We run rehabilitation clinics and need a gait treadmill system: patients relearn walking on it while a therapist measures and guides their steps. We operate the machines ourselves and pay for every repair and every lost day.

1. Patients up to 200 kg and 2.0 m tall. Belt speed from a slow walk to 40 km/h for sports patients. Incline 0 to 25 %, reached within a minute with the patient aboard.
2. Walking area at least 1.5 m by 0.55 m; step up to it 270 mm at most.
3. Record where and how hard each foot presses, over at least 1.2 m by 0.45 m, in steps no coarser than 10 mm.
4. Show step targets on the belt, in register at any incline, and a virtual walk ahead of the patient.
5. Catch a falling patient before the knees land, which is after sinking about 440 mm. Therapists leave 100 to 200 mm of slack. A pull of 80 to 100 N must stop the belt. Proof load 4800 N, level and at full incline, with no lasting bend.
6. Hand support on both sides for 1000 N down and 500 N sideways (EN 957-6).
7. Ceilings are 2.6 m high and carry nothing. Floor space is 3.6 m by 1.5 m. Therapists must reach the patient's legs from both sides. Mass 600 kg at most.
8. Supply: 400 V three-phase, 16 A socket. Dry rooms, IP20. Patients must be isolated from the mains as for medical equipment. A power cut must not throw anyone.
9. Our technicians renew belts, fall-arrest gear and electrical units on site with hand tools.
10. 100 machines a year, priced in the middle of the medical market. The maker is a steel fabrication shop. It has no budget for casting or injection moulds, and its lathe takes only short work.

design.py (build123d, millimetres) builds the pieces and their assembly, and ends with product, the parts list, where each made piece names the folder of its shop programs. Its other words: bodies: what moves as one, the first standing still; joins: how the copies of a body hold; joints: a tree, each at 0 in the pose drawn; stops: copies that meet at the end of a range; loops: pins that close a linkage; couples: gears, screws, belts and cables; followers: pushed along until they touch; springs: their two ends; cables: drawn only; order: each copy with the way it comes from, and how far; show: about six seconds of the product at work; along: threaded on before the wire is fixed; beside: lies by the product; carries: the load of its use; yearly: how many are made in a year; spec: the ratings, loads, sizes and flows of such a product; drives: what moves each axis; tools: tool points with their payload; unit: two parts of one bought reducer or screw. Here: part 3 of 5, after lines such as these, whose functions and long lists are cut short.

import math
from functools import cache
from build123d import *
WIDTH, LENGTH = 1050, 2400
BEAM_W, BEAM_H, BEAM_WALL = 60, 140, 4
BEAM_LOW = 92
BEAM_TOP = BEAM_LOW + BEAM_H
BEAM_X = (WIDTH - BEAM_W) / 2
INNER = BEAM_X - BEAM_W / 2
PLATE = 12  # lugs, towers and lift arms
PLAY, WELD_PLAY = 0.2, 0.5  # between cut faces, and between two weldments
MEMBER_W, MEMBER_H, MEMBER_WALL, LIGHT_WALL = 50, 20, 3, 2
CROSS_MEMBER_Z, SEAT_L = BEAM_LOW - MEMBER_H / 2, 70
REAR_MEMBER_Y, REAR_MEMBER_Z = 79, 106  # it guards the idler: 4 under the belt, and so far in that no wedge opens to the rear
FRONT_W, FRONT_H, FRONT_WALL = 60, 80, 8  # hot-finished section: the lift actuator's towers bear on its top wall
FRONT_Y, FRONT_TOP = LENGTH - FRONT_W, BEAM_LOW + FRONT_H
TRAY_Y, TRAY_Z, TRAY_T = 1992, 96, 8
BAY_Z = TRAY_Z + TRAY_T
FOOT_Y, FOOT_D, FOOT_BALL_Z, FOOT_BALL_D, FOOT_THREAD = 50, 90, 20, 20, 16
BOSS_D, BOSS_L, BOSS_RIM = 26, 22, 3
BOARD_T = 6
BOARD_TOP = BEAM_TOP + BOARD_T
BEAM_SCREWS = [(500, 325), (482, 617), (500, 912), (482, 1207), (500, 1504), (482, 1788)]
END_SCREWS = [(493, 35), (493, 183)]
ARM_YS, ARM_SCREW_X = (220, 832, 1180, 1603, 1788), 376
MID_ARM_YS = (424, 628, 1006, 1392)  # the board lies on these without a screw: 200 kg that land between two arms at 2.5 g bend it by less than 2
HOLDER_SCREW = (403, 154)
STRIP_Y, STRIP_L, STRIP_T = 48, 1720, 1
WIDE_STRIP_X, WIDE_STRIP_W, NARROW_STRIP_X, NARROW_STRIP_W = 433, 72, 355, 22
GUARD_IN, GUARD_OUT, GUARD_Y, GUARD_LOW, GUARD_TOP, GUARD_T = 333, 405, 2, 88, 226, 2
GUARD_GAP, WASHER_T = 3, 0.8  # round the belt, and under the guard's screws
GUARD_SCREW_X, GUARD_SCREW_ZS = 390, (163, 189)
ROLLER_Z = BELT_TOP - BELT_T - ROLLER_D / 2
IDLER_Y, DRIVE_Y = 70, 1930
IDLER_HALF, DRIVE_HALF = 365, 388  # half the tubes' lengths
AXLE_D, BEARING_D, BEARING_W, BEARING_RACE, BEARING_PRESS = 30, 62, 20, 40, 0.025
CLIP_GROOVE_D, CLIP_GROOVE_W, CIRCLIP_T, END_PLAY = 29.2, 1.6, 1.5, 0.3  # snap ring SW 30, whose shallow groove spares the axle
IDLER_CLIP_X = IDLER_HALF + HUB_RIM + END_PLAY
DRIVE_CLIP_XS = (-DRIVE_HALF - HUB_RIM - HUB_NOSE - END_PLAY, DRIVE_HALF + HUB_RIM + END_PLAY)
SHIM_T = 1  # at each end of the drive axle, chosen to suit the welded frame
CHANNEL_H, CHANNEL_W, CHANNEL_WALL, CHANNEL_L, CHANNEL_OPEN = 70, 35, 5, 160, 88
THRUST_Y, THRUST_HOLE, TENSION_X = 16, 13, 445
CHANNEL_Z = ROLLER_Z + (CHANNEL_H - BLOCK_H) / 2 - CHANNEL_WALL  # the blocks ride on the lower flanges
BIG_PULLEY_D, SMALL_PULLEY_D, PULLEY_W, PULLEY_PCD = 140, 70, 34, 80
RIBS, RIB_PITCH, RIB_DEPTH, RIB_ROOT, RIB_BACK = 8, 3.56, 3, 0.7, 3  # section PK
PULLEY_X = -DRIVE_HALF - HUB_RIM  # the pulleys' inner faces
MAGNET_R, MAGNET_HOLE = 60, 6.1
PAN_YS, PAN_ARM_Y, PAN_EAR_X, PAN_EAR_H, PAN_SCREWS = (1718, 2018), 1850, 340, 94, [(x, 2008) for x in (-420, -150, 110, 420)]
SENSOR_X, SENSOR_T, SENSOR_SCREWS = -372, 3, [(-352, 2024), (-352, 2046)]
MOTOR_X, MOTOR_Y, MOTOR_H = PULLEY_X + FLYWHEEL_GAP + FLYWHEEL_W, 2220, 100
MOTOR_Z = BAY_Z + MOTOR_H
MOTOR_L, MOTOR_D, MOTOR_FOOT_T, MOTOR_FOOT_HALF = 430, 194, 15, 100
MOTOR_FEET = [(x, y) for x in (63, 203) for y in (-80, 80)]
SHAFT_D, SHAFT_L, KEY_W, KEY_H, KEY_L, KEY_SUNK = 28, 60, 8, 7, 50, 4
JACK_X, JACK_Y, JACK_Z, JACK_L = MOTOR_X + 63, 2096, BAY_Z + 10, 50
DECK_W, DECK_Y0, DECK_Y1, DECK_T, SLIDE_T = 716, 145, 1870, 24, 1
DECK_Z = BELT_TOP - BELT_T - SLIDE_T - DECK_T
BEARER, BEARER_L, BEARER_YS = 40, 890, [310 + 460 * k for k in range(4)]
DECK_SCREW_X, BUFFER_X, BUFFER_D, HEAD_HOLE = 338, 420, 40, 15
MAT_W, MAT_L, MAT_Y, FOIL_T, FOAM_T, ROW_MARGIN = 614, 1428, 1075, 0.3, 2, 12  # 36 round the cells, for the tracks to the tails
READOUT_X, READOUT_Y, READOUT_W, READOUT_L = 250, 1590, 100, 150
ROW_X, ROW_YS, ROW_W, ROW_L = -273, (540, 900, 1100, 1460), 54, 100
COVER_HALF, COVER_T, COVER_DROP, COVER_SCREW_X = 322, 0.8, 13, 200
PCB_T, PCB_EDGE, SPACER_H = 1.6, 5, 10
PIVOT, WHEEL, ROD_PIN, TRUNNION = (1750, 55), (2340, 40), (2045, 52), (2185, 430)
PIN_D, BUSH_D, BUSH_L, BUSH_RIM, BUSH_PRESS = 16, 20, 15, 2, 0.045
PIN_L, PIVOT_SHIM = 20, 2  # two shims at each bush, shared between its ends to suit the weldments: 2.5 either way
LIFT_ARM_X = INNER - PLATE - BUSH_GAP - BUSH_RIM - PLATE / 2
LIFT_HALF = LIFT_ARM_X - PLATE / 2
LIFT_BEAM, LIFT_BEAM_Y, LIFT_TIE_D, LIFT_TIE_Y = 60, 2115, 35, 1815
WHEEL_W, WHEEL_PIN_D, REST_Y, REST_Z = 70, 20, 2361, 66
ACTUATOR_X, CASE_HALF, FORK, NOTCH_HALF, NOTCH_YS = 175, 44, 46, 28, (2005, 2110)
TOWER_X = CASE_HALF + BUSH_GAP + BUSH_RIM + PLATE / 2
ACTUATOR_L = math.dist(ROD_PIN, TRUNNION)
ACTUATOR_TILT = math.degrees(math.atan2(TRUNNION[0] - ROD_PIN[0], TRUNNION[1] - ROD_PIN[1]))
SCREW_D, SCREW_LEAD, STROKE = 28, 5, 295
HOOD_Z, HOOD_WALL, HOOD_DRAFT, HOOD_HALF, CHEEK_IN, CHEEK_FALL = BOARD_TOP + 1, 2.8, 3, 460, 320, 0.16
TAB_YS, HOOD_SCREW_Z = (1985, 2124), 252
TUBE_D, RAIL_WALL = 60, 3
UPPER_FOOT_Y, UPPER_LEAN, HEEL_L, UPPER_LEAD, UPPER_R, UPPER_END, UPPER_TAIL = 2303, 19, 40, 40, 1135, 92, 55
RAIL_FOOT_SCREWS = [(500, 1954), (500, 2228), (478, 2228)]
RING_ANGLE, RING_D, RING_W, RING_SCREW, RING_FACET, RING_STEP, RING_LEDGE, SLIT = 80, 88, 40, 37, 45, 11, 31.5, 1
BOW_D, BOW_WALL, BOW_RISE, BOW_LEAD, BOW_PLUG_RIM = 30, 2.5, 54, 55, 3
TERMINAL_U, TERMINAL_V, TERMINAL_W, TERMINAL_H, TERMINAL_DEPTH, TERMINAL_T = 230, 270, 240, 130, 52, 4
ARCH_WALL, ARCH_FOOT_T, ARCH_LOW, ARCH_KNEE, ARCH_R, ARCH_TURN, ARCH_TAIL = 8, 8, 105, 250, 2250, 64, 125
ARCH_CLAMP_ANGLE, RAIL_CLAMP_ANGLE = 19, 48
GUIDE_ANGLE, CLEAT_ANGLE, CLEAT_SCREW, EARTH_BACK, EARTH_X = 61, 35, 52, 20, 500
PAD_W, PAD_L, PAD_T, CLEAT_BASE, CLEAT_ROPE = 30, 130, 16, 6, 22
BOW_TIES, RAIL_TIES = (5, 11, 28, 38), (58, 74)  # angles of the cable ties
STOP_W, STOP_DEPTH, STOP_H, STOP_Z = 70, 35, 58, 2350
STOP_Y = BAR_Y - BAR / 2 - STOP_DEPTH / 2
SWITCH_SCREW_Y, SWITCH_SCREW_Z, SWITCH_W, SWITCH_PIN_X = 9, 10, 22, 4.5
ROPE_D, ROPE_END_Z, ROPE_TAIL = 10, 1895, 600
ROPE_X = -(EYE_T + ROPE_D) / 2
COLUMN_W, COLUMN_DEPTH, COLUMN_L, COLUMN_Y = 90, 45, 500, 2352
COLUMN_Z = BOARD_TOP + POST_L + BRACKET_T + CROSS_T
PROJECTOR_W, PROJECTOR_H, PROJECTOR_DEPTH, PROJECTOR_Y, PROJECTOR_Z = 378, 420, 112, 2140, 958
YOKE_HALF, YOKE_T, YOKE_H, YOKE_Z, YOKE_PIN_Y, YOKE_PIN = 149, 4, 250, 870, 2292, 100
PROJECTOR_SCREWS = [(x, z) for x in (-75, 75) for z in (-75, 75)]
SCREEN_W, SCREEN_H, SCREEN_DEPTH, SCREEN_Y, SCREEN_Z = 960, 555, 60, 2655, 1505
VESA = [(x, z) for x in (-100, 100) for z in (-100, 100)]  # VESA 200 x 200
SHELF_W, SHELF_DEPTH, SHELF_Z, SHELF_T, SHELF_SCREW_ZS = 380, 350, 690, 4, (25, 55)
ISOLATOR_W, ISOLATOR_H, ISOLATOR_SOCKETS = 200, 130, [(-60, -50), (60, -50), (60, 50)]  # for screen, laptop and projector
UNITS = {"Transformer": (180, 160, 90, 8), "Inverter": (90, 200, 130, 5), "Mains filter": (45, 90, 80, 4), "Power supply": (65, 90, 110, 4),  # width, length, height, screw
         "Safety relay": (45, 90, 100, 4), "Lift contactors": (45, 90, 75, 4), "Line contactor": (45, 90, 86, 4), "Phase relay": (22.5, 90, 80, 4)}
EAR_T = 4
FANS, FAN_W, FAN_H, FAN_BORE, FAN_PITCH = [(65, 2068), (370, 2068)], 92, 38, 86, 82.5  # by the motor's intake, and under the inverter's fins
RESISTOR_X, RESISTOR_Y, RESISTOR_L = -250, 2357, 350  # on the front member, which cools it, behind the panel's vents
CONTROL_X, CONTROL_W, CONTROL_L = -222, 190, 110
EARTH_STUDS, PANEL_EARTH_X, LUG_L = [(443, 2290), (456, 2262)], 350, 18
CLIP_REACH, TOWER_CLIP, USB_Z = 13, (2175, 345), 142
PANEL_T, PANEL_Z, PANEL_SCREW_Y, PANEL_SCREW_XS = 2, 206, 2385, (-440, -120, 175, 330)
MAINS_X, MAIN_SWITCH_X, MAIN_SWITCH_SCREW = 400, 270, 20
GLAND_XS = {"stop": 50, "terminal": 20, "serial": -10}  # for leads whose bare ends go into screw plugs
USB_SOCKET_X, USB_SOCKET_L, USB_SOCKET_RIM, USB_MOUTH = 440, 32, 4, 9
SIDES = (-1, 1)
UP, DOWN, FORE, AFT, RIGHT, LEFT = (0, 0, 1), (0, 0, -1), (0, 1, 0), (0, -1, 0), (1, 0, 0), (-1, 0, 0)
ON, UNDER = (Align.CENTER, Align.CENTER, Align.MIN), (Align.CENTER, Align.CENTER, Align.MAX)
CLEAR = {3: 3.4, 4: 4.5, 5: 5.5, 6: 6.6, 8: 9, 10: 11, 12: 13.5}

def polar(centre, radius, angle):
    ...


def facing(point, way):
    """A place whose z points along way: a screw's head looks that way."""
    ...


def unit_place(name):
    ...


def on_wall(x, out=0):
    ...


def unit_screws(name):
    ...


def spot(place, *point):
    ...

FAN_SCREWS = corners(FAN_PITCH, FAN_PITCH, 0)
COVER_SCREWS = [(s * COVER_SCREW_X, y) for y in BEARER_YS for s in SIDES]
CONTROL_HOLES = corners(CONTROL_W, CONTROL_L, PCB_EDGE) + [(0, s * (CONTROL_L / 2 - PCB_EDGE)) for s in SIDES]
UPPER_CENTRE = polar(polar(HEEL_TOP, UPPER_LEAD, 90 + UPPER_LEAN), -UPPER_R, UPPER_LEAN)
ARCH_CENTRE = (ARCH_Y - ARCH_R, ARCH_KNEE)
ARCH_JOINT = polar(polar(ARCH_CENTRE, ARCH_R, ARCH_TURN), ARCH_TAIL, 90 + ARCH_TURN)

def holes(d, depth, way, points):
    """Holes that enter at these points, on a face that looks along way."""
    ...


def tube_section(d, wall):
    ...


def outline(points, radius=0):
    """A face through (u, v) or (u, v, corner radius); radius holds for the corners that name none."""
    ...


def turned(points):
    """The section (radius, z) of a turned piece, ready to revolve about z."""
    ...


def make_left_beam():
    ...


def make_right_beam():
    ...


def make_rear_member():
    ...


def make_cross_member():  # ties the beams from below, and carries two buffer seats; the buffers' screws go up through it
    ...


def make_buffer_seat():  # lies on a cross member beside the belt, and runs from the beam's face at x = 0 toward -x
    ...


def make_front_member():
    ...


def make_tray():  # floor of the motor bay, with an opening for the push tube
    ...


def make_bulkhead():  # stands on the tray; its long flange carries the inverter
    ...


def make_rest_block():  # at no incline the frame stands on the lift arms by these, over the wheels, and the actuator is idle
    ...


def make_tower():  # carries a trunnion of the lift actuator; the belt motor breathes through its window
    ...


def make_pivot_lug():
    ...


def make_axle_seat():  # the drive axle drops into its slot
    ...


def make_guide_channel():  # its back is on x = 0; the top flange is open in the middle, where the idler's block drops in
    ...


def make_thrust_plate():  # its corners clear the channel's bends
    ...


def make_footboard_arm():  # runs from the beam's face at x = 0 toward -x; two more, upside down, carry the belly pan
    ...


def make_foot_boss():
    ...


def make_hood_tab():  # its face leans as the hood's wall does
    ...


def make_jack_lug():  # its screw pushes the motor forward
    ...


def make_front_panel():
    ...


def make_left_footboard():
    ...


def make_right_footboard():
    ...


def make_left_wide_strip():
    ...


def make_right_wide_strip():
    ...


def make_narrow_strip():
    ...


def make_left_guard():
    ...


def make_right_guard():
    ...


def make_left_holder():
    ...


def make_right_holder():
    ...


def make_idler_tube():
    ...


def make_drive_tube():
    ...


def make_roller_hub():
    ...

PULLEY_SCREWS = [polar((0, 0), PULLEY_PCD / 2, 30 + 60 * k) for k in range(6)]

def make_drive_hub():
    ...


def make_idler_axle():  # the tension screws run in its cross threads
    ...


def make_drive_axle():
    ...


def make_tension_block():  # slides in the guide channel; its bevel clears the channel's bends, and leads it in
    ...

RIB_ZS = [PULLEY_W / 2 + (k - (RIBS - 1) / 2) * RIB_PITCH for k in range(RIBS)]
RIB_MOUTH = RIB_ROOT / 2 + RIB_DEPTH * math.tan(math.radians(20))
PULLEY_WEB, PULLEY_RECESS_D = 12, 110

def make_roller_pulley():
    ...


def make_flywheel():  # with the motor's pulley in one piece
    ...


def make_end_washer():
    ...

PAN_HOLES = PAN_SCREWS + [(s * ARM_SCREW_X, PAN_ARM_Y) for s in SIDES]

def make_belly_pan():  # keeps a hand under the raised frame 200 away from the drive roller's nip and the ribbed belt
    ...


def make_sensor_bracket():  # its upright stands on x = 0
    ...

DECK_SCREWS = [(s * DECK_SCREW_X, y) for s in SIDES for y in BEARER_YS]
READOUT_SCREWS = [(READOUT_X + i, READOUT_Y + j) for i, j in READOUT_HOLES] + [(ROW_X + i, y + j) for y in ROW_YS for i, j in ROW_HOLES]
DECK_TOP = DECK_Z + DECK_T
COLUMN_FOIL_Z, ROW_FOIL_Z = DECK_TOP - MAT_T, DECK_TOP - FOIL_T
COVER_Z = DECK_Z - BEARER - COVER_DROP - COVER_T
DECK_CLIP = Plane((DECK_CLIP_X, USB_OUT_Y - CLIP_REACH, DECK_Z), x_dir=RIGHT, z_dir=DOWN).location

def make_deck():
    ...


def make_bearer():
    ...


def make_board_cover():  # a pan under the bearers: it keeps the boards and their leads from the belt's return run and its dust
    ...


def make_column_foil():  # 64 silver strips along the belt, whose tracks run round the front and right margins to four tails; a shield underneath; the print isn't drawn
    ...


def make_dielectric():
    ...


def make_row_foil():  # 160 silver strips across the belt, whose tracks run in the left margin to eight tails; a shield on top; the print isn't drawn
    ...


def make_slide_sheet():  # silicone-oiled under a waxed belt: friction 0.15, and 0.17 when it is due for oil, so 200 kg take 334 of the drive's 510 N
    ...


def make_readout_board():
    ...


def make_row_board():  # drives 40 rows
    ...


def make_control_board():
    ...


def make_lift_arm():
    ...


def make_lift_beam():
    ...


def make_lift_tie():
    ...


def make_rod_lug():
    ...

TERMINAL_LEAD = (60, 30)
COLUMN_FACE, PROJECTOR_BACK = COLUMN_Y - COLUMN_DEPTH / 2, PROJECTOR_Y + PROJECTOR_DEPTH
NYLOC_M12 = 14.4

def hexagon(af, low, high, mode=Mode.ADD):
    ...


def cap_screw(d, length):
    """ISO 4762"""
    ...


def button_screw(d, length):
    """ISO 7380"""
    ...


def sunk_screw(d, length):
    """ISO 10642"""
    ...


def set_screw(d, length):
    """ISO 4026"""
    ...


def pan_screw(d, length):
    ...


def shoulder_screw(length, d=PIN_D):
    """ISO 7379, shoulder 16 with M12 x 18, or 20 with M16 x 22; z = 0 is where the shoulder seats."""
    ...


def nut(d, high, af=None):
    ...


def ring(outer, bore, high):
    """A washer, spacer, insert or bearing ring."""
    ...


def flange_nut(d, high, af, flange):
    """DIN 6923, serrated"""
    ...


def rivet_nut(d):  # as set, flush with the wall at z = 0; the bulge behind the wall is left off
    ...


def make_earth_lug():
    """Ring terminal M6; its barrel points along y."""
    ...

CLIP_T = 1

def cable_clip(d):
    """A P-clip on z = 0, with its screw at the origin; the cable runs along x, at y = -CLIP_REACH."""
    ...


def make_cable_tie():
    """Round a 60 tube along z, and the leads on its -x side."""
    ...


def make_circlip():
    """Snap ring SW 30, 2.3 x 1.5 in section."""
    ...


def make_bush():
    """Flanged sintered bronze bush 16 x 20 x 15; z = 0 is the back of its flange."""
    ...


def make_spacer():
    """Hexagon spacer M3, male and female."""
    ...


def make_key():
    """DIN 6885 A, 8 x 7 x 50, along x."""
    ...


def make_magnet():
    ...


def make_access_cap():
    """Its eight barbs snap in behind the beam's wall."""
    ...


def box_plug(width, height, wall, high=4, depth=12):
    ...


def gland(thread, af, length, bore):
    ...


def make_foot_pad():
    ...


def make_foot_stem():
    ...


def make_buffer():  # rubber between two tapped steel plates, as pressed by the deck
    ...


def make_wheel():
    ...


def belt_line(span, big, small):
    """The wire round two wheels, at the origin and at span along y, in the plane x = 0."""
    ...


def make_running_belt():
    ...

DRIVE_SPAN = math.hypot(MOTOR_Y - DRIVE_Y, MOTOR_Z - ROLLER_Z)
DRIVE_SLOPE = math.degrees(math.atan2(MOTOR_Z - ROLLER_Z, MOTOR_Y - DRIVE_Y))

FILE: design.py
def make_ribbed_belt():  # 8PK
    lap = lambda x, out: Pos(x, 0, 0) * belt_line(DRIVE_SPAN, BIG_PULLEY_D / 2 + out, SMALL_PULLEY_D / 2 + out)
    edge, mouth, tip = RIBS * RIB_PITCH / 2, RIB_MOUTH - 0.1, RIB_ROOT / 2 + 0.2
    ribs = [p for z in RIB_ZS for x in [z - PULLEY_W / 2] for p in ((x - mouth, 0), (x - tip, 0.8 - RIB_DEPTH), (x + tip, 0.8 - RIB_DEPTH), (x + mouth, 0))]
    with BuildPart() as belt:
        add(Solid.make_loft([lap(-edge, RIB_BACK), lap(edge, RIB_BACK)], ruled=True))
        add(Solid.make_loft([lap(*p) for p in [(-edge - 1, 0), *ribs, (edge + 1, 0)]], ruled=True), mode=Mode.SUBTRACT)
    return belt.part


# ---- motor, lift actuator and electrics

MOTOR_BOXES = [(110, 100, 150), (300, 60, 125)]  # x, width and top of the terminal boxes: for the winding, and for brake, encoder and fan


def make_motor_stator():
    """Its axis is x, from the shaft's shoulder; the long cowl holds brake, encoder and a fan with a motor of its own."""
    r, core, cowl = MOTOR_D / 2, MOTOR_D / 2 - 14, 235
    with BuildPart() as motor:
        revolve(outline([(4, 17.2), (4, 45), (25, core), (cowl, core), (cowl, r), (MOTOR_L, r, 22), (MOTOR_L, 0), (cowl, 0), (cowl, 17.2), (200, 17.2), (200, 45.5), (50, 45.5), (50, 17.2)]), Axis.X)
        with BuildSketch(Plane.YZ.offset(30)):
            with PolarLocations(core + 5, 18, -37.5, 270):
                Rectangle(16, 3)
        extrude(amount=cowl - 30)
        for s in SIDES:
            foot = [(s * MOTOR_FOOT_HALF, -MOTOR_H), (s * MOTOR_FOOT_HALF, MOTOR_FOOT_T - MOTOR_H), (s * 66, MOTOR_FOOT_T - MOTOR_H), (s * 52, -58), (s * 36, -70), (s * 50, -MOTOR_H)]
            extrude(Plane.YZ.offset(45) * outline(foot), 176)
        for x, width, top in MOTOR_BOXES:
            with BuildSketch(Plane.XY.offset(60)):
                with Locations((x, 0)):
                    RectangleRounded(width, width, 10)
            extrude(amount=top - 60)
        with BuildSketch(Plane.YZ.offset(MOTOR_L)):
            for d in (60, 90, 120, 146):
                add(tube_section(d, 8))
        extrude(amount=-2, mode=Mode.SUBTRACT)
        holes(12, MOTOR_FOOT_T, DOWN, [(x, y, -MOTOR_H) for x, y in MOTOR_FEET])
    return motor.part


def make_motor_rotor():
    with BuildPart() as rotor:
        revolve(outline([(-SHAFT_L, 0), (-SHAFT_L, SHAFT_D / 2), (0, SHAFT_D / 2), (0, 17), (51, 17), (51, 45), (199, 45), (199, 17), (230, 17), (230, 0)]), Axis.X)
        with Locations((-SHAFT_L / 2, 0, SHAFT_D / 2 - KEY_SUNK)):
            add(make_key(), mode=Mode.SUBTRACT)
        holes(10, 24, LEFT, [(-SHAFT_L, 0, 0)])
    return rotor.part


CASE_BACK, CASE_LOW, NUT_TOP, NUT_L, NUT_D = 42, 28, 36, 45, 38


def make_lift_gearmotor():
    """Its trunnions lie on x, and the screw hangs along -z; the motor lies beside the screw, with its brake at the end."""
    with BuildPart() as case:
        with BuildSketch(Plane.XY.offset(-CASE_LOW)):
            with Locations((0, -CASE_BACK)):
                RectangleRounded(2 * CASE_HALF, 172, 14, align=(Align.CENTER, Align.MIN))
        extrude(amount=60)
        with Locations((0, 85, -CASE_LOW)):
            Cylinder(42, 170, align=UNDER)
            Cylinder(38, 215, align=UNDER)
        holes(SCREW_D + 0.1, 45, DOWN, [(0, 0, -CASE_LOW)])
        Cylinder(20.1, 12.2, mode=Mode.SUBTRACT)
        for s in SIDES:
            holes(12, 21, (s, 0, 0), [(s * CASE_HALF, 0, 0)])
    return case.part


def make_lift_screw():
    """Tr 28 x 5"""
    end = NUT_TOP + NUT_L + STROKE
    with BuildPart() as screw:
        with Locations((0, 0, 16)):
            Cylinder(SCREW_D / 2, 16 + end, align=UNDER)
        Cylinder(20, 12)  # the thrust collar
        with Locations((0, 0, -end)):
            Cylinder(NUT_D / 2 - 1, 8, align=UNDER)  # the end collar, which the nut can't pass
    return screw.part


def make_lift_nut():
    bore = SCREW_D / 2 + 0.05
    with BuildPart() as body:
        revolve(turned([(bore, 0), (24, 0), (24, -12), (NUT_D / 2, -12), (NUT_D / 2, -NUT_L), (bore, -NUT_L)]), Axis.Z)
    return body.part


def make_push_tube():
    """Its eye is the origin."""
    with BuildPart() as tube:
        top = ACTUATOR_L - NUT_TOP - 12
        revolve(turned([(0, -18), (FORK / 2 - 0.5, -18), (FORK / 2 - 0.5, top), (NUT_D / 2, top), (NUT_D / 2, 16), (0, 16)]), Axis.Z)
        holes(PIN_D + 0.1, FORK, RIGHT, [(FORK / 2, 0, 0)])
    return tube.part


def unit_base(name):
    """A unit's foot plate with its screw holes."""
    width, length, _, screw = UNITS[name]
    Box(width, length + 4 * screw + 8, EAR_T, align=ON)
    holes(CLEAR[screw], EAR_T, DOWN, [(*p, 0) for p in unit_screws(name)])


def switchgear(name):
    """A case with a row of terminals at each end."""
    width, length, height, _ = UNITS[name]
    with BuildPart() as unit:
        unit_base(name)
        Box(width, length, height - 8, align=ON)
        Box(width, length / 2, height, align=ON)
    return unit.part


# the stack ends below the actuator's trunnion: the pivot screw's head is 19 from the winding, and is drawn out over it
TOROID_D, TOROID_H, TOROID_PAD, TRANSFORMER_BOX = 200, 96, 3, (-63, -125)


def make_transformer():
    """Three toroids of 2.5 kVA on one bolt, with their terminals in a box behind them."""
    r, pitch = TOROID_D / 2, TOROID_H + TOROID_PAD
    top = EAR_T + TOROID_PAD + 3 * pitch
    with BuildPart() as unit:
        unit_base("Transformer")
        for z in range(EAR_T + TOROID_PAD, top, pitch):
            revolve(turned([(0, z), (r, z, 18), (r, z + TOROID_H, 18), (0, z + TOROID_H)]), Axis.Z)
        Cylinder(60, top, align=ON)
        hexagon(18, 0, top + 10)
        with Locations(TRANSFORMER_BOX):
            Box(50, 26, UNITS["Transformer"][2], align=(Align.CENTER, Align.MIN, Align.MIN))
    return unit.part


def make_fan():  # its rotor is drawn as one with the frame and the wire guard
    with BuildPart() as fan:
        with BuildSketch():
            RectangleRounded(FAN_W, FAN_W, 5)
            Circle(FAN_BORE / 2, mode=Mode.SUBTRACT)
        extrude(amount=FAN_H)
        Cylinder(18, FAN_H - 2, align=ON)
        with BuildSketch():
            for d in (50, 63, 76):
                add(tube_section(d, 1.6))
            with PolarLocations(FAN_BORE / 4, 4, 45):
                Rectangle(FAN_BORE / 2 + 4, 1.6)
        extrude(amount=1.6)
        with Locations(*[Rot(0, 0, 72 * k) * Pos(28, 0, FAN_H / 2 + 3) * Rot(40, 0, 0) for k in range(5)]):
            Box(24, 28, 1.5)
        holes(CLEAR[4], FAN_H, DOWN, [(*p, 0) for p in FAN_SCREWS])
    return fan.part


def make_inverter():  # it hangs upright, so that air rises through its fins
    width, length, height, _ = UNITS["Inverter"]
    with BuildPart() as unit:
        unit_base("Inverter")
        with GridLocations(12, 1, 8, 1):
            Box(3, length, 45, align=ON)
        with Locations((0, 0, 45)):
            Box(width, length, height - 45, align=ON)
        with Locations((0, -40, height)):
            Box(50, 70, 3, align=ON)
    return unit.part


RESISTOR_W, RESISTOR_H, RESISTOR_BODY = 30, 60, RESISTOR_L - 20


def make_brake_resistor():
    with BuildPart() as resistor:
        Box(RESISTOR_L + 15, RESISTOR_W, EAR_T, align=ON)
        Box(RESISTOR_BODY, RESISTOR_W, RESISTOR_H, align=ON)
        holes(CLEAR[4], EAR_T, DOWN, [(s * RESISTOR_L / 2, 0, 0) for s in SIDES])
    return resistor.part


MAIN_SWITCH = (52, 44, 60)


def make_main_switch():
    """The panel's back is z = 0."""
    with BuildPart() as switch:
        Box(*MAIN_SWITCH, align=UNDER)
        Cylinder(13.5, 8, align=ON)
        Box(8, 25, 22, align=ON)
        holes(4, 12, UP, [(s * MAIN_SWITCH_SCREW, 0, 0) for s in SIDES])
    return switch.part


def make_usb_socket():
    """A feed-through with a USB-B mouth outside and a USB-A mouth inside; the panel's face is z = 0."""
    with BuildPart() as socket:
        revolve(turned([(0, -USB_SOCKET_L), (11, -USB_SOCKET_L), (11, 0), (14, 0), (14, USB_SOCKET_RIM, 1), (0, USB_SOCKET_RIM)]), Axis.Z)
        with Locations((0, 0, USB_SOCKET_RIM)):
            Box(8.5, 7.8, USB_MOUTH, align=UNDER, mode=Mode.SUBTRACT)
        with Locations((0, 0, -USB_SOCKET_L)):
            Box(12.5, 5.1, USB_MOUTH, align=ON, mode=Mode.SUBTRACT)
    return socket.part


def make_mains_plug():
    """IEC 60309, 16 A, five poles; it lies along y."""
    with BuildPart() as plug:
        revolve(outline([(0, 0), (12, 0), (28, 40), (32, 40), (32, 95), (28, 95), (28, 130), (0, 130)]), Axis.Y)
    return plug.part


SENSOR_NOSE, SENSOR_TAIL = 17, 14


def make_speed_sensor():
    with BuildPart() as sensor:
        Cylinder(4, SENSOR_NOSE + SENSOR_T, align=UNDER)
        Cylinder(4, SENSOR_TAIL, align=ON)
    return sensor.part


DISPLAY_DEPTH = 18


def make_display():
    """Backlit LCD under a foil with six keys; the case's face is z = 0."""
    with BuildPart() as display:
        Box(120, 76, DISPLAY_DEPTH, align=UNDER)
        with BuildSketch():
            RectangleRounded(144, 100, 6)
        extrude(amount=1.5)
        with Locations((0, 16, 1.5)):
            Box(110, 40, 0.5, align=UNDER, mode=Mode.SUBTRACT)
        with Locations((0, -26, 1.5)), GridLocations(21, 1, 6, 1):
            Cylinder(8, 1, align=ON)
    return display.part


def make_stop_button():
    with BuildPart() as button:
        revolve(turned([(0, -40), (11, -40), (11, 0), (15, 0), (15, 10), (10, 10), (10, 18), (20, 18), (20, 29, 6), (0, 31)]), Axis.Z)
    return button.part


# ---- fall stop and harness

SWITCH_TOP, SWITCH_LOW, SWITCH_GLAND = STOP_H - 8, 4, -8


def make_stop_switch():
    """Its back is on x = 0."""
    with BuildPart() as switch:
        extrude(Plane.XZ * outline([(0, SWITCH_LOW), (SWITCH_W, SWITCH_LOW, 2), (SWITCH_W, SWITCH_TOP, 5), (0, SWITCH_TOP)]), 15, both=True)
        with Locations((SWITCH_W / 2, 0, SWITCH_GLAND)):
            Cylinder(5, SWITCH_LOW - SWITCH_GLAND, align=ON)
        with BuildSketch(Plane.XY):
            with Locations((SWITCH_W / 2, 0)):
                RegularPolygon(6.5, 6, major_radius=False)
        extrude(amount=SWITCH_LOW)
        holes(6.2, 20, UP, [(SWITCH_PIN_X, 0, SWITCH_TOP)])
        holes(CLEAR[4], SWITCH_W, LEFT, [(0, s * SWITCH_SCREW_Y, SWITCH_SCREW_Z) for s in SIDES])
    return switch.part


def make_switch_pin():
    with BuildPart() as pin:
        Cylinder(3, 26, align=UNDER)
    return pin.part


EYE_Z, CLIP_TOP, CLIP_L, CLIP_WIRE, STRAP_W, STRAP_T = -100, -103.4, 92, 9, 25, 3


def make_rope_eye():
    """The rope's sewn end under its sleeve; the rope enters at the origin."""
    with BuildPart() as end:
        revolve(turned([(0, 0), (6, 0), (9, -10), (9, -89), (0, -89)]), Axis.Z)
        with Locations((0, 0, EYE_Z)):
            Torus(13, ROPE_D / 2, rotation=(0, 90, 0))
    return end.part


def make_carabiner():
    with BuildPart() as clip:
        with BuildLine(Plane.XZ) as path:
            FilletPolyline((-15, CLIP_TOP), (15, CLIP_TOP), (25, CLIP_TOP - CLIP_L), (-25, CLIP_TOP - CLIP_L), radius=9, close=True)
        with BuildSketch(Plane.YZ):
            with Locations((0, CLIP_TOP)):
                Circle(CLIP_WIRE / 2)
        sweep(path=Wire(path.edges()))
        with Locations(facing((19, 0, CLIP_TOP - 0.4 * CLIP_L), (-10, 0, CLIP_L))):
            Cylinder(7, 24)  # the gate's screw sleeve
    return clip.part


def make_harness():
    """A back strap, a chest belt, and a V-shaped yoke at the neck that runs on into the two shoulder straps, as worn."""
    loop, chest, belt_z = CLIP_TOP - CLIP_L, 150, -490
    reach, top, point, neck, half, bend = 260, -210, -300, 75, 120, 80
    with BuildPart() as yoke:
        with BuildSketch(Plane.YZ):
            with Locations((reach / 2, belt_z)):
                RectangleRounded(reach, 2 * (top - belt_z), bend)
                RectangleRounded(reach - 2 * STRAP_T, 2 * (top - belt_z - STRAP_T), bend - STRAP_T, mode=Mode.SUBTRACT)
        extrude(amount=half, both=True)
        split(bisect_by=Plane.XY.offset(belt_z + 10))
        extrude(outline([(-STRAP_W, 20), (STRAP_W, 20), (neck, 70), (neck, 2 * chest), (-neck, 2 * chest), (-neck, 70)], 30), belt_z, mode=Mode.SUBTRACT)
        extrude(Plane.XZ * outline([(-chest, belt_z), (chest, belt_z), (chest, top), (STRAP_W, point, 30), (-STRAP_W, point, 30), (-chest, top)]), -bend, mode=Mode.SUBTRACT)
    with BuildPart() as harness:
        extrude(Plane.YZ * Pos(0, loop) * tube_section(CLIP_WIRE + PLAY + 2 * STRAP_T, STRAP_T), STRAP_W / 2, both=True)
        with Locations((0, 0, belt_z + 5)):
            Box(STRAP_W, STRAP_T, loop - 6 - belt_z - 5, align=ON)
        extrude(Pos(0, chest - 1, belt_z) * tube_section(2 * chest, STRAP_T), 50)
        add(yoke.part)
    return harness.part


# ---- projector, screen and laptop

MIRROR_X, MIRROR_TOP, MIRROR_LOW, MIRROR_DEPTH, LID_Z, EYE_AT = -78, 130, -58, 42, 110, (47, 92)

def make_projector():
    """An ultra-short-throw projector on end: its top face, at y = 0, looks at the belt."""
    with BuildPart() as well:
        shape = [(-200, MIRROR_LOW + 10), (0, MIRROR_LOW, 900), (180, MIRROR_LOW + 12), (180, -36), (MIRROR_X + 36, MIRROR_TOP), (MIRROR_X - 36, MIRROR_TOP), (-200, 82)]
        extrude(Plane.XZ * outline(shape), -MIRROR_DEPTH)
        split(bisect_by=Plane((0, 1, MIRROR_LOW), z_dir=(0, MIRROR_LOW - MIRROR_TOP, MIRROR_DEPTH - 1)))
    with BuildPart() as case:
        with BuildSketch(Plane.XZ):
            RectangleRounded(PROJECTOR_W, PROJECTOR_H, 32)
        extrude(amount=-PROJECTOR_DEPTH)
        fillet(case.edges().filter_by(Axis.Y, reverse=True), 8)
        add(well.part, mode=Mode.SUBTRACT)
        with BuildSketch(Plane.XZ):  # the seams of the cable cover, and of the lamp's door
            for seam in ([(-190, LID_Z), (-148, LID_Z), (-138, 197), (-15, 197), (9, LID_Z), (190, LID_Z)], [(190, -76), (39, -76), (39, -211)]):
                for a, b in zip(seam, seam[1:]):
                    SlotCenterPoint(((a[0] + b[0]) / 2, (a[1] + b[1]) / 2), b, 1.5)
        extrude(amount=-1, mode=Mode.SUBTRACT)
        with Locations(*[(s * PROJECTOR_W / 2, PROJECTOR_DEPTH / 2, LID_Z) for s in SIDES]):
            Box(2, PROJECTOR_DEPTH, 1.5, mode=Mode.SUBTRACT)
        with Locations((EYE_AT[0], 0, EYE_AT[1])):
            Box(20, 4, 22, mode=Mode.SUBTRACT)
        with BuildSketch(Plane.XZ):  # a ring of four keys round a fifth, and the power key over three small ones
            with Locations((88, 80)):
                Circle(19)
                Circle(8, mode=Mode.SUBTRACT)
                for turn in (45, -45):
                    Rectangle(40, 2, rotation=turn, mode=Mode.SUBTRACT)
                Circle(6)
            with Locations((143, 86)):
                Circle(9)
            with Locations((128, 68), (143, 62), (158, 68)):
                Circle(4.5)
        extrude(amount=1.5)
        holes(4, 12, FORE, [(x, PROJECTOR_DEPTH, YOKE_Z - PROJECTOR_Z + z) for x, z in PROJECTOR_SCREWS])
    return case.part


def make_projector_window():
    with BuildPart() as window:
        Box(68, 28, 2, align=UNDER)
    return window.part


def make_projector_eye():
    """The remote control's window."""
    with BuildPart() as eye:
        Box(20, 2, 22)
    return eye.part


BEZEL = 12


def make_screen_case():
    """Its face is at y = 0."""
    with BuildPart() as case:
        with BuildSketch(Plane.XZ):
            RectangleRounded(SCREEN_W, SCREEN_H, 6)
        extrude(amount=-22)
        with BuildSketch(Plane.XZ):
            RectangleRounded(700, 400, 30)
        extrude(amount=-SCREEN_DEPTH)
        Box(SCREEN_W - 2 * BEZEL, 8, SCREEN_H - 2 * BEZEL, mode=Mode.SUBTRACT)
        with Locations((0, 8, -SCREEN_H / 2)):
            Box(50, 16, 8, align=UNDER)  # the remote control's receiver
        holes(6, 14, FORE, [(x, SCREEN_DEPTH, z) for x, z in VESA])
    return case.part


def make_screen_panel():
    with BuildPart() as panel:
        Box(SCREEN_W - 2 * BEZEL, 2, SCREEN_H - 2 * BEZEL)
    return panel.part


def make_isolator():
    """It stands on the floor, and its sockets look up."""
    with BuildPart() as isolator:
        with BuildSketch():
            RectangleRounded(ISOLATOR_W, ISOLATOR_W, 10)
        extrude(amount=ISOLATOR_H)
        with Locations(*[(*p, ISOLATOR_H) for p in ISOLATOR_SOCKETS]):
            Cylinder(25, 5, align=ON)
    return isolator.part


LAPTOP_W, LAPTOP_DEPTH, LAPTOP_T = 300, 210, 16


def make_laptop():
    """Open; its hinge lies along y."""
    with BuildPart() as laptop:
        lid = [(0, LAPTOP_T), polar((0, LAPTOP_T), LAPTOP_DEPTH, 98), polar((6, LAPTOP_T), LAPTOP_DEPTH, 98), (6, LAPTOP_T)]
        extrude(Plane.XZ * outline([(0, 0), *lid, (LAPTOP_DEPTH, LAPTOP_T), (LAPTOP_DEPTH, 0)]), LAPTOP_W / 2, both=True)
        with Locations((80, 0, LAPTOP_T)):
            Box(105, 270, 2, mode=Mode.SUBTRACT)
    return laptop.part


# ---- places that several copies share

TO_RIGHT, TO_LEFT = Rot(0, 90, 0), Rot(0, -90, 0)
BEAM_Z = BEAM_LOW + BEAM_H / 2
DRIVE_AXIS, IDLER_AXIS = Pos(0, DRIVE_Y, ROLLER_Z), Pos(0, IDLER_Y, ROLLER_Z)
ROLLER_PULLEY = DRIVE_AXIS * Pos(PULLEY_X, 0, 0) * TO_LEFT
MOTOR_PULLEY = Pos(PULLEY_X, MOTOR_Y, MOTOR_Z) * TO_LEFT
MOTOR = Pos(MOTOR_X, MOTOR_Y, MOTOR_Z)
CIRCLIPS = [axis * Pos(x, 0, 0) * (TO_RIGHT if x > 0 else TO_LEFT) for axis, xs in ((IDLER_AXIS, (-IDLER_CLIP_X, IDLER_CLIP_X)), (DRIVE_AXIS, DRIVE_CLIP_XS)) for x in xs]
BEARINGS = [place * Pos(0, 0, -END_PLAY - BEARING_W) for place in CIRCLIPS]
SENSOR = Pos(SENSOR_X + SENSOR_T, DRIVE_Y + MAGNET_R + 2, ROLLER_Z) * TO_RIGHT
ACTUATOR = Pos(ACTUATOR_X, *TRUNNION) * Rot(-ACTUATOR_TILT, 0, 0)
READOUT = Pos(READOUT_X, READOUT_Y, DECK_Z - SPACER_H) * Rot(180, 0, 0)
ROW_BOARDS = [Pos(ROW_X, y, DECK_Z - SPACER_H) * Rot(0, 180, 0) for y in ROW_YS]
CONTROL = on_wall(CONTROL_X, SPACER_H)
RESISTOR = Pos(RESISTOR_X, RESISTOR_Y, FRONT_TOP)
RING = Pos(0, *polar(UPPER_CENTRE, UPPER_R - PLAY / 2, RING_ANGLE)) * Rot(RING_ANGLE, 0, 0)
RINGS = [RING * Rot(0, turn, 0) * Pos(-BEAM_X, 0, 0) for turn in (0, 180)]
BOSS_WAY = Vector(*polar((0, 0), 1, BOW_RISE))
TERMINAL = RING * Pos(TERMINAL_U, TERMINAL_V, BOW_D / 2)
TERMINAL_FACE = TERMINAL * Pos(0, 0, TERMINAL_T + TERMINAL_DEPTH)
JOINTS = [Pos(s * BEAM_X, *ARCH_JOINT) * Rot(ARCH_TURN, 0, 0) for s in SIDES]
RAIL_CLAMPS = [Pos(s * BEAM_X, *polar(UPPER_CENTRE, UPPER_R, RAIL_CLAMP_ANGLE)) * Rot(RAIL_CLAMP_ANGLE, 0, 0) for s in SIDES]
ARCH_CLAMPS = [Pos(s * BEAM_X, *polar(ARCH_CENTRE, ARCH_R, ARCH_CLAMP_ANGLE)) * Rot(ARCH_CLAMP_ANGLE, 0, 180) for s in SIDES]
GUIDE, CLEAT = (Pos(BEAM_X, *polar(ARCH_CENTRE, ARCH_R + TUBE_D / 2 + out, a)) * Rot(a - 90, 0, 0) for a, out in ((GUIDE_ANGLE, 0), (CLEAT_ANGLE, PAD_T)))
ROPE_HANGS = spot(CLEAT, 50, 230, -20)
ROPE_STOPS = (*ROPE_HANGS[:2], ROPE_HANGS[2] - ROPE_TAIL)
COLUMN_BRACKETS = [Pos(s * COLUMN_W / 4, COLUMN_FACE, COLUMN_Z) for s in SIDES]
STOP = Pos(0, STOP_Y, STOP_Z)
HARNESS = Pos(ROPE_X, STOP_Y, ROPE_END_Z)
LAPTOP = Pos(-130, 2590, SHELF_Z + SHELF_T) * Rot(0, 0, 10)
ISOLATOR = Pos(-115, 2985, 0)
PLUG_AT = (560, 2950, 32)
EARTH_LUGS = [*[Pos(*p, BAY_Z) for p in EARTH_STUDS], Plane((PANEL_EARTH_X, LENGTH - PANEL_T, PANEL_Z), x_dir=DOWN, z_dir=AFT).location]
TOWER_CLIPS = [Plane((ACTUATOR_X + s * (TOWER_X + PLATE / 2), TOWER_CLIP[0] + CLIP_REACH, TOWER_CLIP[1]), x_dir=(0, 0, -s), z_dir=(s, 0, 0)).location for s in SIDES]
USB_CLIP = Plane((INNER - PLATE, PIVOT[0], USB_Z - CLIP_REACH), x_dir=FORE, z_dir=LEFT).location
USB_SOCKET = Plane((USB_SOCKET_X, LENGTH, PANEL_Z), x_dir=RIGHT, z_dir=FORE).location
TIES = [Pos(BEAM_X, *polar(centre, r, a)) * Rot(a, 0, 0) for centre, r, angles in ((ARCH_CENTRE, ARCH_R, BOW_TIES), (UPPER_CENTRE, UPPER_R, RAIL_TIES)) for a in angles]


def outward(side):
    return TO_RIGHT if side > 0 else TO_LEFT


def swung(side):
    """A piece drawn for the right side, turned round for the left."""
    return Rot(0, 0, 0 if side > 0 else 180)


def unit_screw_places(size):
    return [unit_place(name) * Pos(*p, EAR_T) for name in UNITS if UNITS[name][3] == size for p in unit_screws(name)]


def placed(piece, places):
    return [place * piece for place in places]


PIVOTS = [*[Pos(s * (INNER - PLATE), *PIVOT) * outward(-s) for s in SIDES], *[Pos(ACTUATOR_X + s * CASE_HALF, *TRUNNION) * outward(s) for s in SIDES]]
GUARD_SEATS = [facing((s * GUARD_SCREW_X, GUARD_Y, z), AFT) for s in SIDES for z in GUARD_SCREW_ZS]


if __name__ == "__main__":
    assembly = Compound(children=[
        Pos(-BEAM_X, 0, BEAM_Z) * make_left_beam(),  # Left beam-1
        Pos(BEAM_X, 0, BEAM_Z) * make_right_beam(),  # Right beam-1
        Pos(0, REAR_MEMBER_Y, REAR_MEMBER_Z) * make_rear_member(),  # Rear member-1
        *placed(make_cross_member(), [Pos(0, y, CROSS_MEMBER_Z) for y in BEARER_YS]),  # Cross member
        *placed(make_buffer_seat(), [Pos(s * INNER, y, BEAM_LOW + MEMBER_H / 2) * swung(s) for s in SIDES for y in BEARER_YS]),  # Buffer seat
        Pos(0, FRONT_Y + FRONT_W / 2, BEAM_LOW + FRONT_H / 2) * make_front_member(),  # Front member-1
        Pos(0, 0, TRAY_Z) * make_tray(),  # Tray-1
        Location() * make_bulkhead(),  # Bulkhead-1
        *placed(make_rest_block(), [Pos(s * LIFT_ARM_X, REST_Y, REST_Z) for s in SIDES]),  # Rest block
        *placed(make_tower(), [Pos(ACTUATOR_X + s * TOWER_X, *TRUNNION) for s in SIDES]),  # Tower
        *placed(make_pivot_lug(), [Pos(s * (INNER - PLATE / 2), *PIVOT) for s in SIDES]),  # Pivot lug
        *placed(make_axle_seat(), [DRIVE_AXIS * Pos(s * (INNER - PLATE / 2), 0, 0) for s in SIDES]),  # Axle seat
        *placed(make_guide_channel(), [Pos(s * INNER, CHANNEL_L / 2, CHANNEL_Z) * swung(-s) for s in SIDES]),  # Guide channel
        *placed(make_thrust_plate(), [Pos(s * TENSION_X, THRUST_Y, ROLLER_Z) for s in SIDES]),  # Thrust plate
        *placed(make_footboard_arm(), [*[Pos(s * INNER, y, BEAM_TOP) * swung(s) for s in SIDES for y in ARM_YS + MID_ARM_YS],
                                       *[Pos(s * INNER, PAN_ARM_Y, TRAY_Z) * swung(s) * Rot(180, 0, 0) for s in SIDES]]),  # Footboard arm
        *placed(make_foot_boss(), [Pos(s * BEAM_X, FOOT_Y, BEAM_LOW) for s in SIDES]),  # Foot boss
        *placed(make_hood_tab(), [Pos(s * INNER, y, HOOD_Z) * swung(s) for s in SIDES for y in TAB_YS]),  # Hood tab
        Pos(JACK_X, JACK_Y, BAY_Z) * make_jack_lug(),  # Jack lug-1
        *placed(make_foot_pad(), [Pos(s * BEAM_X, FOOT_Y, 0) for s in SIDES]),  # Foot pad
        *placed(make_foot_stem(), [Pos(s * BEAM_X, FOOT_Y, FOOT_BALL_Z) for s in SIDES]),  # Foot stem
        *placed(nut(FOOT_THREAD, 8), [facing((s * BEAM_X, FOOT_Y, BEAM_LOW - BOSS_RIM), DOWN) for s in SIDES]),  # Foot nut
        *placed(box_plug(BEAM_W, BEAM_H, BEAM_WALL, 7, 18), [Pos(s * BEAM_X, 0, BEAM_Z) * Rot(90, 0, 0) for s in SIDES]),  # Beam cap
        *placed(make_access_cap(), [DRIVE_AXIS * Pos(s * WIDTH / 2, 0, 0) * outward(s) for s in SIDES]),  # Access cap
        *placed(rivet_nut(6), [Pos(s * x, y, BEAM_TOP) for s in SIDES for x, y in BEAM_SCREWS + RAIL_FOOT_SCREWS]),  # Beam nut
        *placed(rivet_nut(8), [Pos(s * x, y, BEAM_TOP) for s in SIDES for x, y in END_SCREWS + [HOLDER_SCREW]]),  # End nut

        Pos(0, 0, BEAM_TOP) * make_left_footboard(),  # Left footboard-1
        Pos(0, 0, BEAM_TOP) * make_right_footboard(),  # Right footboard-1
        Pos(-WIDE_STRIP_X, STRIP_Y + STRIP_L / 2, BOARD_TOP) * make_left_wide_strip(),  # Left wide strip-1
        Pos(WIDE_STRIP_X, STRIP_Y + STRIP_L / 2, BOARD_TOP) * make_right_wide_strip(),  # Right wide strip-1
        *placed(make_narrow_strip(), [Pos(s * NARROW_STRIP_X, STRIP_Y + STRIP_L / 2, BOARD_TOP) for s in SIDES]),  # Narrow strip
        *placed(sunk_screw(6, 16), [Pos(s * x, y, BOARD_TOP) for s in SIDES for x, y in BEAM_SCREWS + [(ARM_SCREW_X, y) for y in ARM_YS]]),  # Footboard screw
        *placed(button_screw(8, 20), [Pos(s * x, y, BOARD_TOP) for s in SIDES for x, y in END_SCREWS + [HOLDER_SCREW]]),  # End screw
        Pos(0, GUARD_Y + GUARD_T, BEAM_TOP) * make_left_holder(),  # Left holder-1
        Pos(0, GUARD_Y + GUARD_T, BEAM_TOP) * make_right_holder(),  # Right holder-1
        Pos(0, GUARD_Y, 0) * make_left_guard(),  # Left guard-1
        Pos(0, GUARD_Y, 0) * make_right_guard(),  # Right guard-1
        *placed(ring(9, 4.3, WASHER_T), GUARD_SEATS),  # Guard washer
        *placed(button_screw(4, 8), [place * Pos(0, 0, WASHER_T) for place in GUARD_SEATS]),  # Guard screw

        IDLER_AXIS * TO_RIGHT * make_idler_tube(),  # Idler tube-1
        DRIVE_AXIS * TO_RIGHT * make_drive_tube(),  # Drive tube-1
        *placed(make_roller_hub(), [*[IDLER_AXIS * Pos(s * IDLER_HALF, 0, 0) * outward(s) for s in SIDES], DRIVE_AXIS * Pos(DRIVE_HALF, 0, 0) * TO_RIGHT]),  # Roller hub
        DRIVE_AXIS * Pos(-DRIVE_HALF, 0, 0) * TO_LEFT * make_drive_hub(),  # Drive hub-1
        IDLER_AXIS * TO_RIGHT * make_idler_axle(),  # Idler axle-1
        DRIVE_AXIS * TO_RIGHT * make_drive_axle(),  # Drive axle-1
        *placed(ring(BEARING_D, BEARING_RACE + 0.1, BEARING_W), BEARINGS),  # Bearing outer ring
        *placed(ring(BEARING_RACE, AXLE_D, BEARING_W), BEARINGS),  # Bearing inner ring
        *placed(make_circlip(), CIRCLIPS),  # Circlip
        *placed(make_tension_block(), [IDLER_AXIS * Pos(s * TENSION_X, 0, 0) * swung(s) for s in SIDES]),  # Tension block
        *placed(ring(20, 10.5, 2), [facing((s * TENSION_X, THRUST_Y, ROLLER_Z), AFT) for s in SIDES]),  # Tension washer
        *placed(cap_screw(10, 80), [facing((s * TENSION_X, THRUST_Y - 2, ROLLER_Z), AFT) for s in SIDES]),  # Tension screw
        *placed(cap_screw(12, 25), [DRIVE_AXIS * Pos(s * (INNER + BEAM_WALL), 0, 0) * outward(s) for s in SIDES]),  # Axle screw
        *placed(ring(19, 13, SHIM_T), [DRIVE_AXIS * Pos(s * INNER, 0, 0) * outward(-s) for s in SIDES]),  # Axle shim
        ROLLER_PULLEY * make_roller_pulley(),  # Roller pulley-1
        *placed(cap_screw(5, 20), [ROLLER_PULLEY * Pos(*p, PULLEY_WEB) for p in PULLEY_SCREWS]),  # Pulley screw
        ROLLER_PULLEY * Pos(0, MAGNET_R, 0) * make_magnet(),  # Magnet-1
        IDLER_AXIS * make_running_belt(),  # Running belt-1
        DRIVE_AXIS * Pos(PULLEY_X - PULLEY_W / 2, 0, 0) * Rot(DRIVE_SLOPE, 0, 0) * make_ribbed_belt(),  # Ribbed belt-1
        MOTOR * make_motor_stator(),  # Motor stator-1
        MOTOR * make_motor_rotor(),  # Motor rotor-1
        MOTOR * Pos(-SHAFT_L / 2, 0, SHAFT_D / 2 - KEY_SUNK) * make_key(),  # Key-1
        MOTOR_PULLEY * make_flywheel(),  # Flywheel-1
        MOTOR_PULLEY * Pos(0, 0, PULLEY_W) * make_end_washer(),  # End washer-1
        MOTOR_PULLEY * Pos(0, 0, PULLEY_W + BOARD_T) * cap_screw(10, 25),  # Shaft screw-1
        *placed(ring(20, 10.5, 2), [facing((MOTOR_X + x, MOTOR_Y + y, TRAY_Z), DOWN) for x, y in MOTOR_FEET]),  # Motor washer
        *placed(cap_screw(10, 35), [facing((MOTOR_X + x, MOTOR_Y + y, TRAY_Z - 2), DOWN) for x, y in MOTOR_FEET]),  # Motor screw
        *placed(flange_nut(10, 10, 15, 21.8), [Pos(MOTOR_X + x, MOTOR_Y + y, BAY_Z + MOTOR_FOOT_T) for x, y in MOTOR_FEET]),  # Motor nut
        facing((JACK_X, MOTOR_Y - MOTOR_FOOT_HALF - JACK_L, JACK_Z), AFT) * set_screw(8, JACK_L),  # Jack screw-1
        facing((JACK_X, JACK_Y + PLATE / 2, JACK_Z), FORE) * nut(8, 6.8),  # Jack nut-1
        Pos(0, 0, TRAY_Z - GUARD_T) * make_belly_pan(),  # Belly pan-1
        *placed(button_screw(6, 10), [facing((*p, TRAY_Z - GUARD_T), DOWN) for p in PAN_HOLES]),  # Pan screw
        Pos(SENSOR_X, 0, BAY_Z) * make_sensor_bracket(),  # Sensor bracket-1
        SENSOR * make_speed_sensor(),  # Speed sensor-1
        *placed(nut(8, 4), [SENSOR * Pos(0, 0, -SENSOR_T - 4), SENSOR]),  # Sensor nut

        Pos(0, 0, DECK_Z) * make_deck(),  # Deck-1
        *placed(make_bearer(), [Pos(0, y, DECK_Z - BEARER / 2) for y in BEARER_YS]),  # Bearer
        *placed(rivet_nut(6), [Pos(*p, DECK_Z) for p in DECK_SCREWS]),  # Deck nut
        *placed(sunk_screw(6, 40), [Pos(*p, DECK_TOP) for p in DECK_SCREWS]),  # Deck screw
        *placed(make_buffer(), [Pos(s * BUFFER_X, y, BEAM_LOW + MEMBER_H) for s in SIDES for y in BEARER_YS]),  # Buffer
        *placed(cap_screw(8, 12), [Pos(s * BUFFER_X, y, DECK_Z - BEARER + MEMBER_WALL) for s in SIDES for y in BEARER_YS]),  # Bearer screw
        *placed(cap_screw(8, 12), [facing((s * BUFFER_X, y, BEAM_LOW + MEMBER_H - MEMBER_WALL), DOWN) for s in SIDES for y in BEARER_YS]),  # Buffer screw
        Pos(0, MAT_Y, COLUMN_FOIL_Z) * make_column_foil(),  # Column foil-1
        Pos(0, MAT_Y, COLUMN_FOIL_Z + FOIL_T) * make_dielectric(),  # Dielectric-1
        Pos(0, MAT_Y, ROW_FOIL_Z) * make_row_foil(),  # Row foil-1
        Pos(0, (DECK_Y0 + DECK_Y1) / 2, DECK_TOP) * make_slide_sheet(),  # Slide sheet-1
        READOUT * make_readout_board(),  # Readout board-1
        *placed(make_row_board(), ROW_BOARDS),  # Row board
        *placed(ring(6, 3.2, SPACER_H), [Pos(*p, DECK_Z - SPACER_H) for p in READOUT_SCREWS]),  # Readout spacer
        *placed(pan_screw(2.9, 25), [facing((*p, DECK_Z - SPACER_H - PCB_T), DOWN) for p in READOUT_SCREWS]),  # Readout screw
        Pos(0, 0, COVER_Z) * make_board_cover(),  # Board cover-1
        *placed(ring(10, CLEAR[4], COVER_DROP), [Pos(*p, COVER_Z + COVER_T) for p in COVER_SCREWS]),  # Cover spacer
        *placed(button_screw(4, 20), [facing((*p, COVER_Z), DOWN) for p in COVER_SCREWS]),  # Cover screw
        DECK_CLIP * Pos(0, 0, 2 * CLIP_T) * pan_screw(3.9, 16),  # Deck clip screw-1

        *placed(make_lift_arm(), [Pos(s * LIFT_ARM_X, *PIVOT) for s in SIDES]),  # Lift arm
        Pos(0, LIFT_BEAM_Y, ROD_PIN[1]) * make_lift_beam(),  # Lift beam-1
        Pos(0, LIFT_TIE_Y, PIVOT[1]) * make_lift_tie(),  # Lift tie-1
        *placed(make_rod_lug(), [Pos(ACTUATOR_X + s * (FORK + PLATE) / 2, *ROD_PIN) for s in SIDES]),  # Rod lug
        *placed(make_bush(), [*[Pos(s * (LIFT_ARM_X + PLATE / 2), *PIVOT) * outward(s) for s in SIDES], *[Pos(ACTUATOR_X + s * (TOWER_X - PLATE / 2), *TRUNNION) * outward(-s) for s in SIDES]]),  # Bush
        *placed(shoulder_screw(PIN_L), PIVOTS),  # Pivot screw
        *placed(ring(22, PIN_D + 0.1, PIVOT_SHIM), [place * Pos(0, 0, z) for place in PIVOTS for z in (0, PIN_L - PIVOT_SHIM)]),  # Pivot shim
        *placed(make_wheel(), [Pos(s * (LIFT_HALF - WHEEL_W / 2), *WHEEL) * TO_RIGHT for s in SIDES]),  # Wheel
        *placed(shoulder_screw(WHEEL_W, WHEEL_PIN_D), [Pos(s * LIFT_HALF, *WHEEL) * outward(-s) for s in SIDES]),  # Wheel screw
        *placed(nut(12, 6), [Pos(s * INNER, *PIVOT) * outward(s) for s in SIDES]),  # Lock nut
        *placed(nut(16, 8), [Pos(s * (LIFT_HALF + PLATE), *WHEEL) * outward(s) for s in SIDES]),  # Wheel nut
        Pos(ACTUATOR_X - FORK / 2 - PLATE, *ROD_PIN) * TO_RIGHT * shoulder_screw(FORK + 2 * PLATE),  # Rod screw-1
        Pos(ACTUATOR_X - FORK / 2 - PLATE, *ROD_PIN) * TO_LEFT * nut(12, NYLOC_M12),  # Rod nut-1
        ACTUATOR * make_lift_gearmotor(),  # Lift gearmotor-1
        ACTUATOR * make_lift_screw(),  # Lift screw-1
        ACTUATOR * Pos(0, 0, -NUT_TOP) * make_lift_nut(),  # Lift nut-1
        ACTUATOR * Pos(0, 0, -ACTUATOR_L) * make_push_tube(),  # Push tube-1

        unit_place("Transformer") * make_transformer(),  # Transformer-1
        unit_place("Inverter") * make_inverter(),  # Inverter-1
        unit_place("Mains filter") * switchgear("Mains filter"),  # Mains filter-1
        unit_place("Power supply") * switchgear("Power supply"),  # Power supply-1
        unit_place("Safety relay") * switchgear("Safety relay"),  # Safety relay-1
        unit_place("Lift contactors") * switchgear("Lift contactors"),  # Lift contactors-1
        unit_place("Line contactor") * switchgear("Line contactor"),  # Line contactor-1
        unit_place("Phase relay") * switchgear("Phase relay"),  # Phase relay-1
        *placed(cap_screw(8, 12), unit_screw_places(8)),  # Transformer screw
        *placed(cap_screw(5, 10), unit_screw_places(5)),  # Inverter screw
        *placed(cap_screw(4, 10), [*unit_screw_places(4), *[Pos(*p, BAY_Z + SENSOR_T) for p in SENSOR_SCREWS]]),  # Unit screw
        RESISTOR * make_brake_resistor(),  # Brake resistor-1
        *placed(cap_screw(4, 10), [RESISTOR * Pos(s * RESISTOR_L / 2, 0, EAR_T) for s in SIDES]),  # Resistor screw
        *placed(make_fan(), [Pos(*p, BAY_Z) for p in FANS]),  # Fan
        *placed(cap_screw(4, 45), [Pos(x + i, y + j, BAY_Z + FAN_H) for x, y in FANS for i, j in FAN_SCREWS]),  # Fan screw
        *placed(ring(11, 6.4, 1), EARTH_LUGS),  # Earth washer
        *placed(make_earth_lug(), [place * Pos(0, 0, 1) for place in EARTH_LUGS]),  # Earth lug
        *placed(cap_screw(6, 10), [*[place * Pos(0, 0, 2) for place in EARTH_LUGS[:2]], facing((PANEL_EARTH_X, LENGTH, PANEL_Z), FORE)]),  # Earth stud
        EARTH_LUGS[2] * Pos(0, 0, 2) * nut(6, 5.2),  # Earth nut-1
        *placed(cable_clip(5), [TOWER_CLIPS[0], USB_CLIP, DECK_CLIP]),  # Signal clip

        TOWER_CLIPS[1] * cable_clip(8),  # Power clip-1
        *placed(cap_screw(4, 10), [place * Pos(0, 0, 2 * CLIP_T) for place in (*TOWER_CLIPS, USB_CLIP)]),  # Clip screw
        *placed(make_cable_tie(), TIES),  # Cable tie
        CONTROL * make_control_board(),  # Control board-1
        *placed(make_spacer(), [CONTROL * Pos(*p, -SPACER_H) for p in CONTROL_HOLES]),  # Spacer
        *placed(pan_screw(3, 6), [CONTROL * Pos(*p, PCB_T) for p in CONTROL_HOLES]),  # Board screw
        Pos(0, LENGTH, FRONT_TOP) * make_front_panel(),  # Front panel-1
        *placed(button_screw(6, 16), [Pos(x, PANEL_SCREW_Y, FRONT_TOP + PANEL_T) for x in PANEL_SCREW_XS]),  # Panel screw
        Pos(MAIN_SWITCH_X, LENGTH - PANEL_T, PANEL_Z) * Rot(-90, 0, 0) * make_main_switch(),  # Main switch-1
        *placed(cap_screw(4, 10), [facing((MAIN_SWITCH_X + s * MAIN_SWITCH_SCREW, LENGTH, PANEL_Z), FORE) for s in SIDES]),  # Main switch screw
        facing((MAINS_X, LENGTH, PANEL_Z), FORE) * gland(20, 24, 10, 12.5),  # Mains gland-1
        facing((MAINS_X, LENGTH - PANEL_T, PANEL_Z), AFT) * nut(20, 6, 26),  # Mains gland nut-1
        *placed(gland(12, 15, 8, 6), [*[facing((x, LENGTH, PANEL_Z), FORE) for x in GLAND_XS.values()], TERMINAL * facing((*TERMINAL_LEAD, 0), DOWN)]),  # Gland
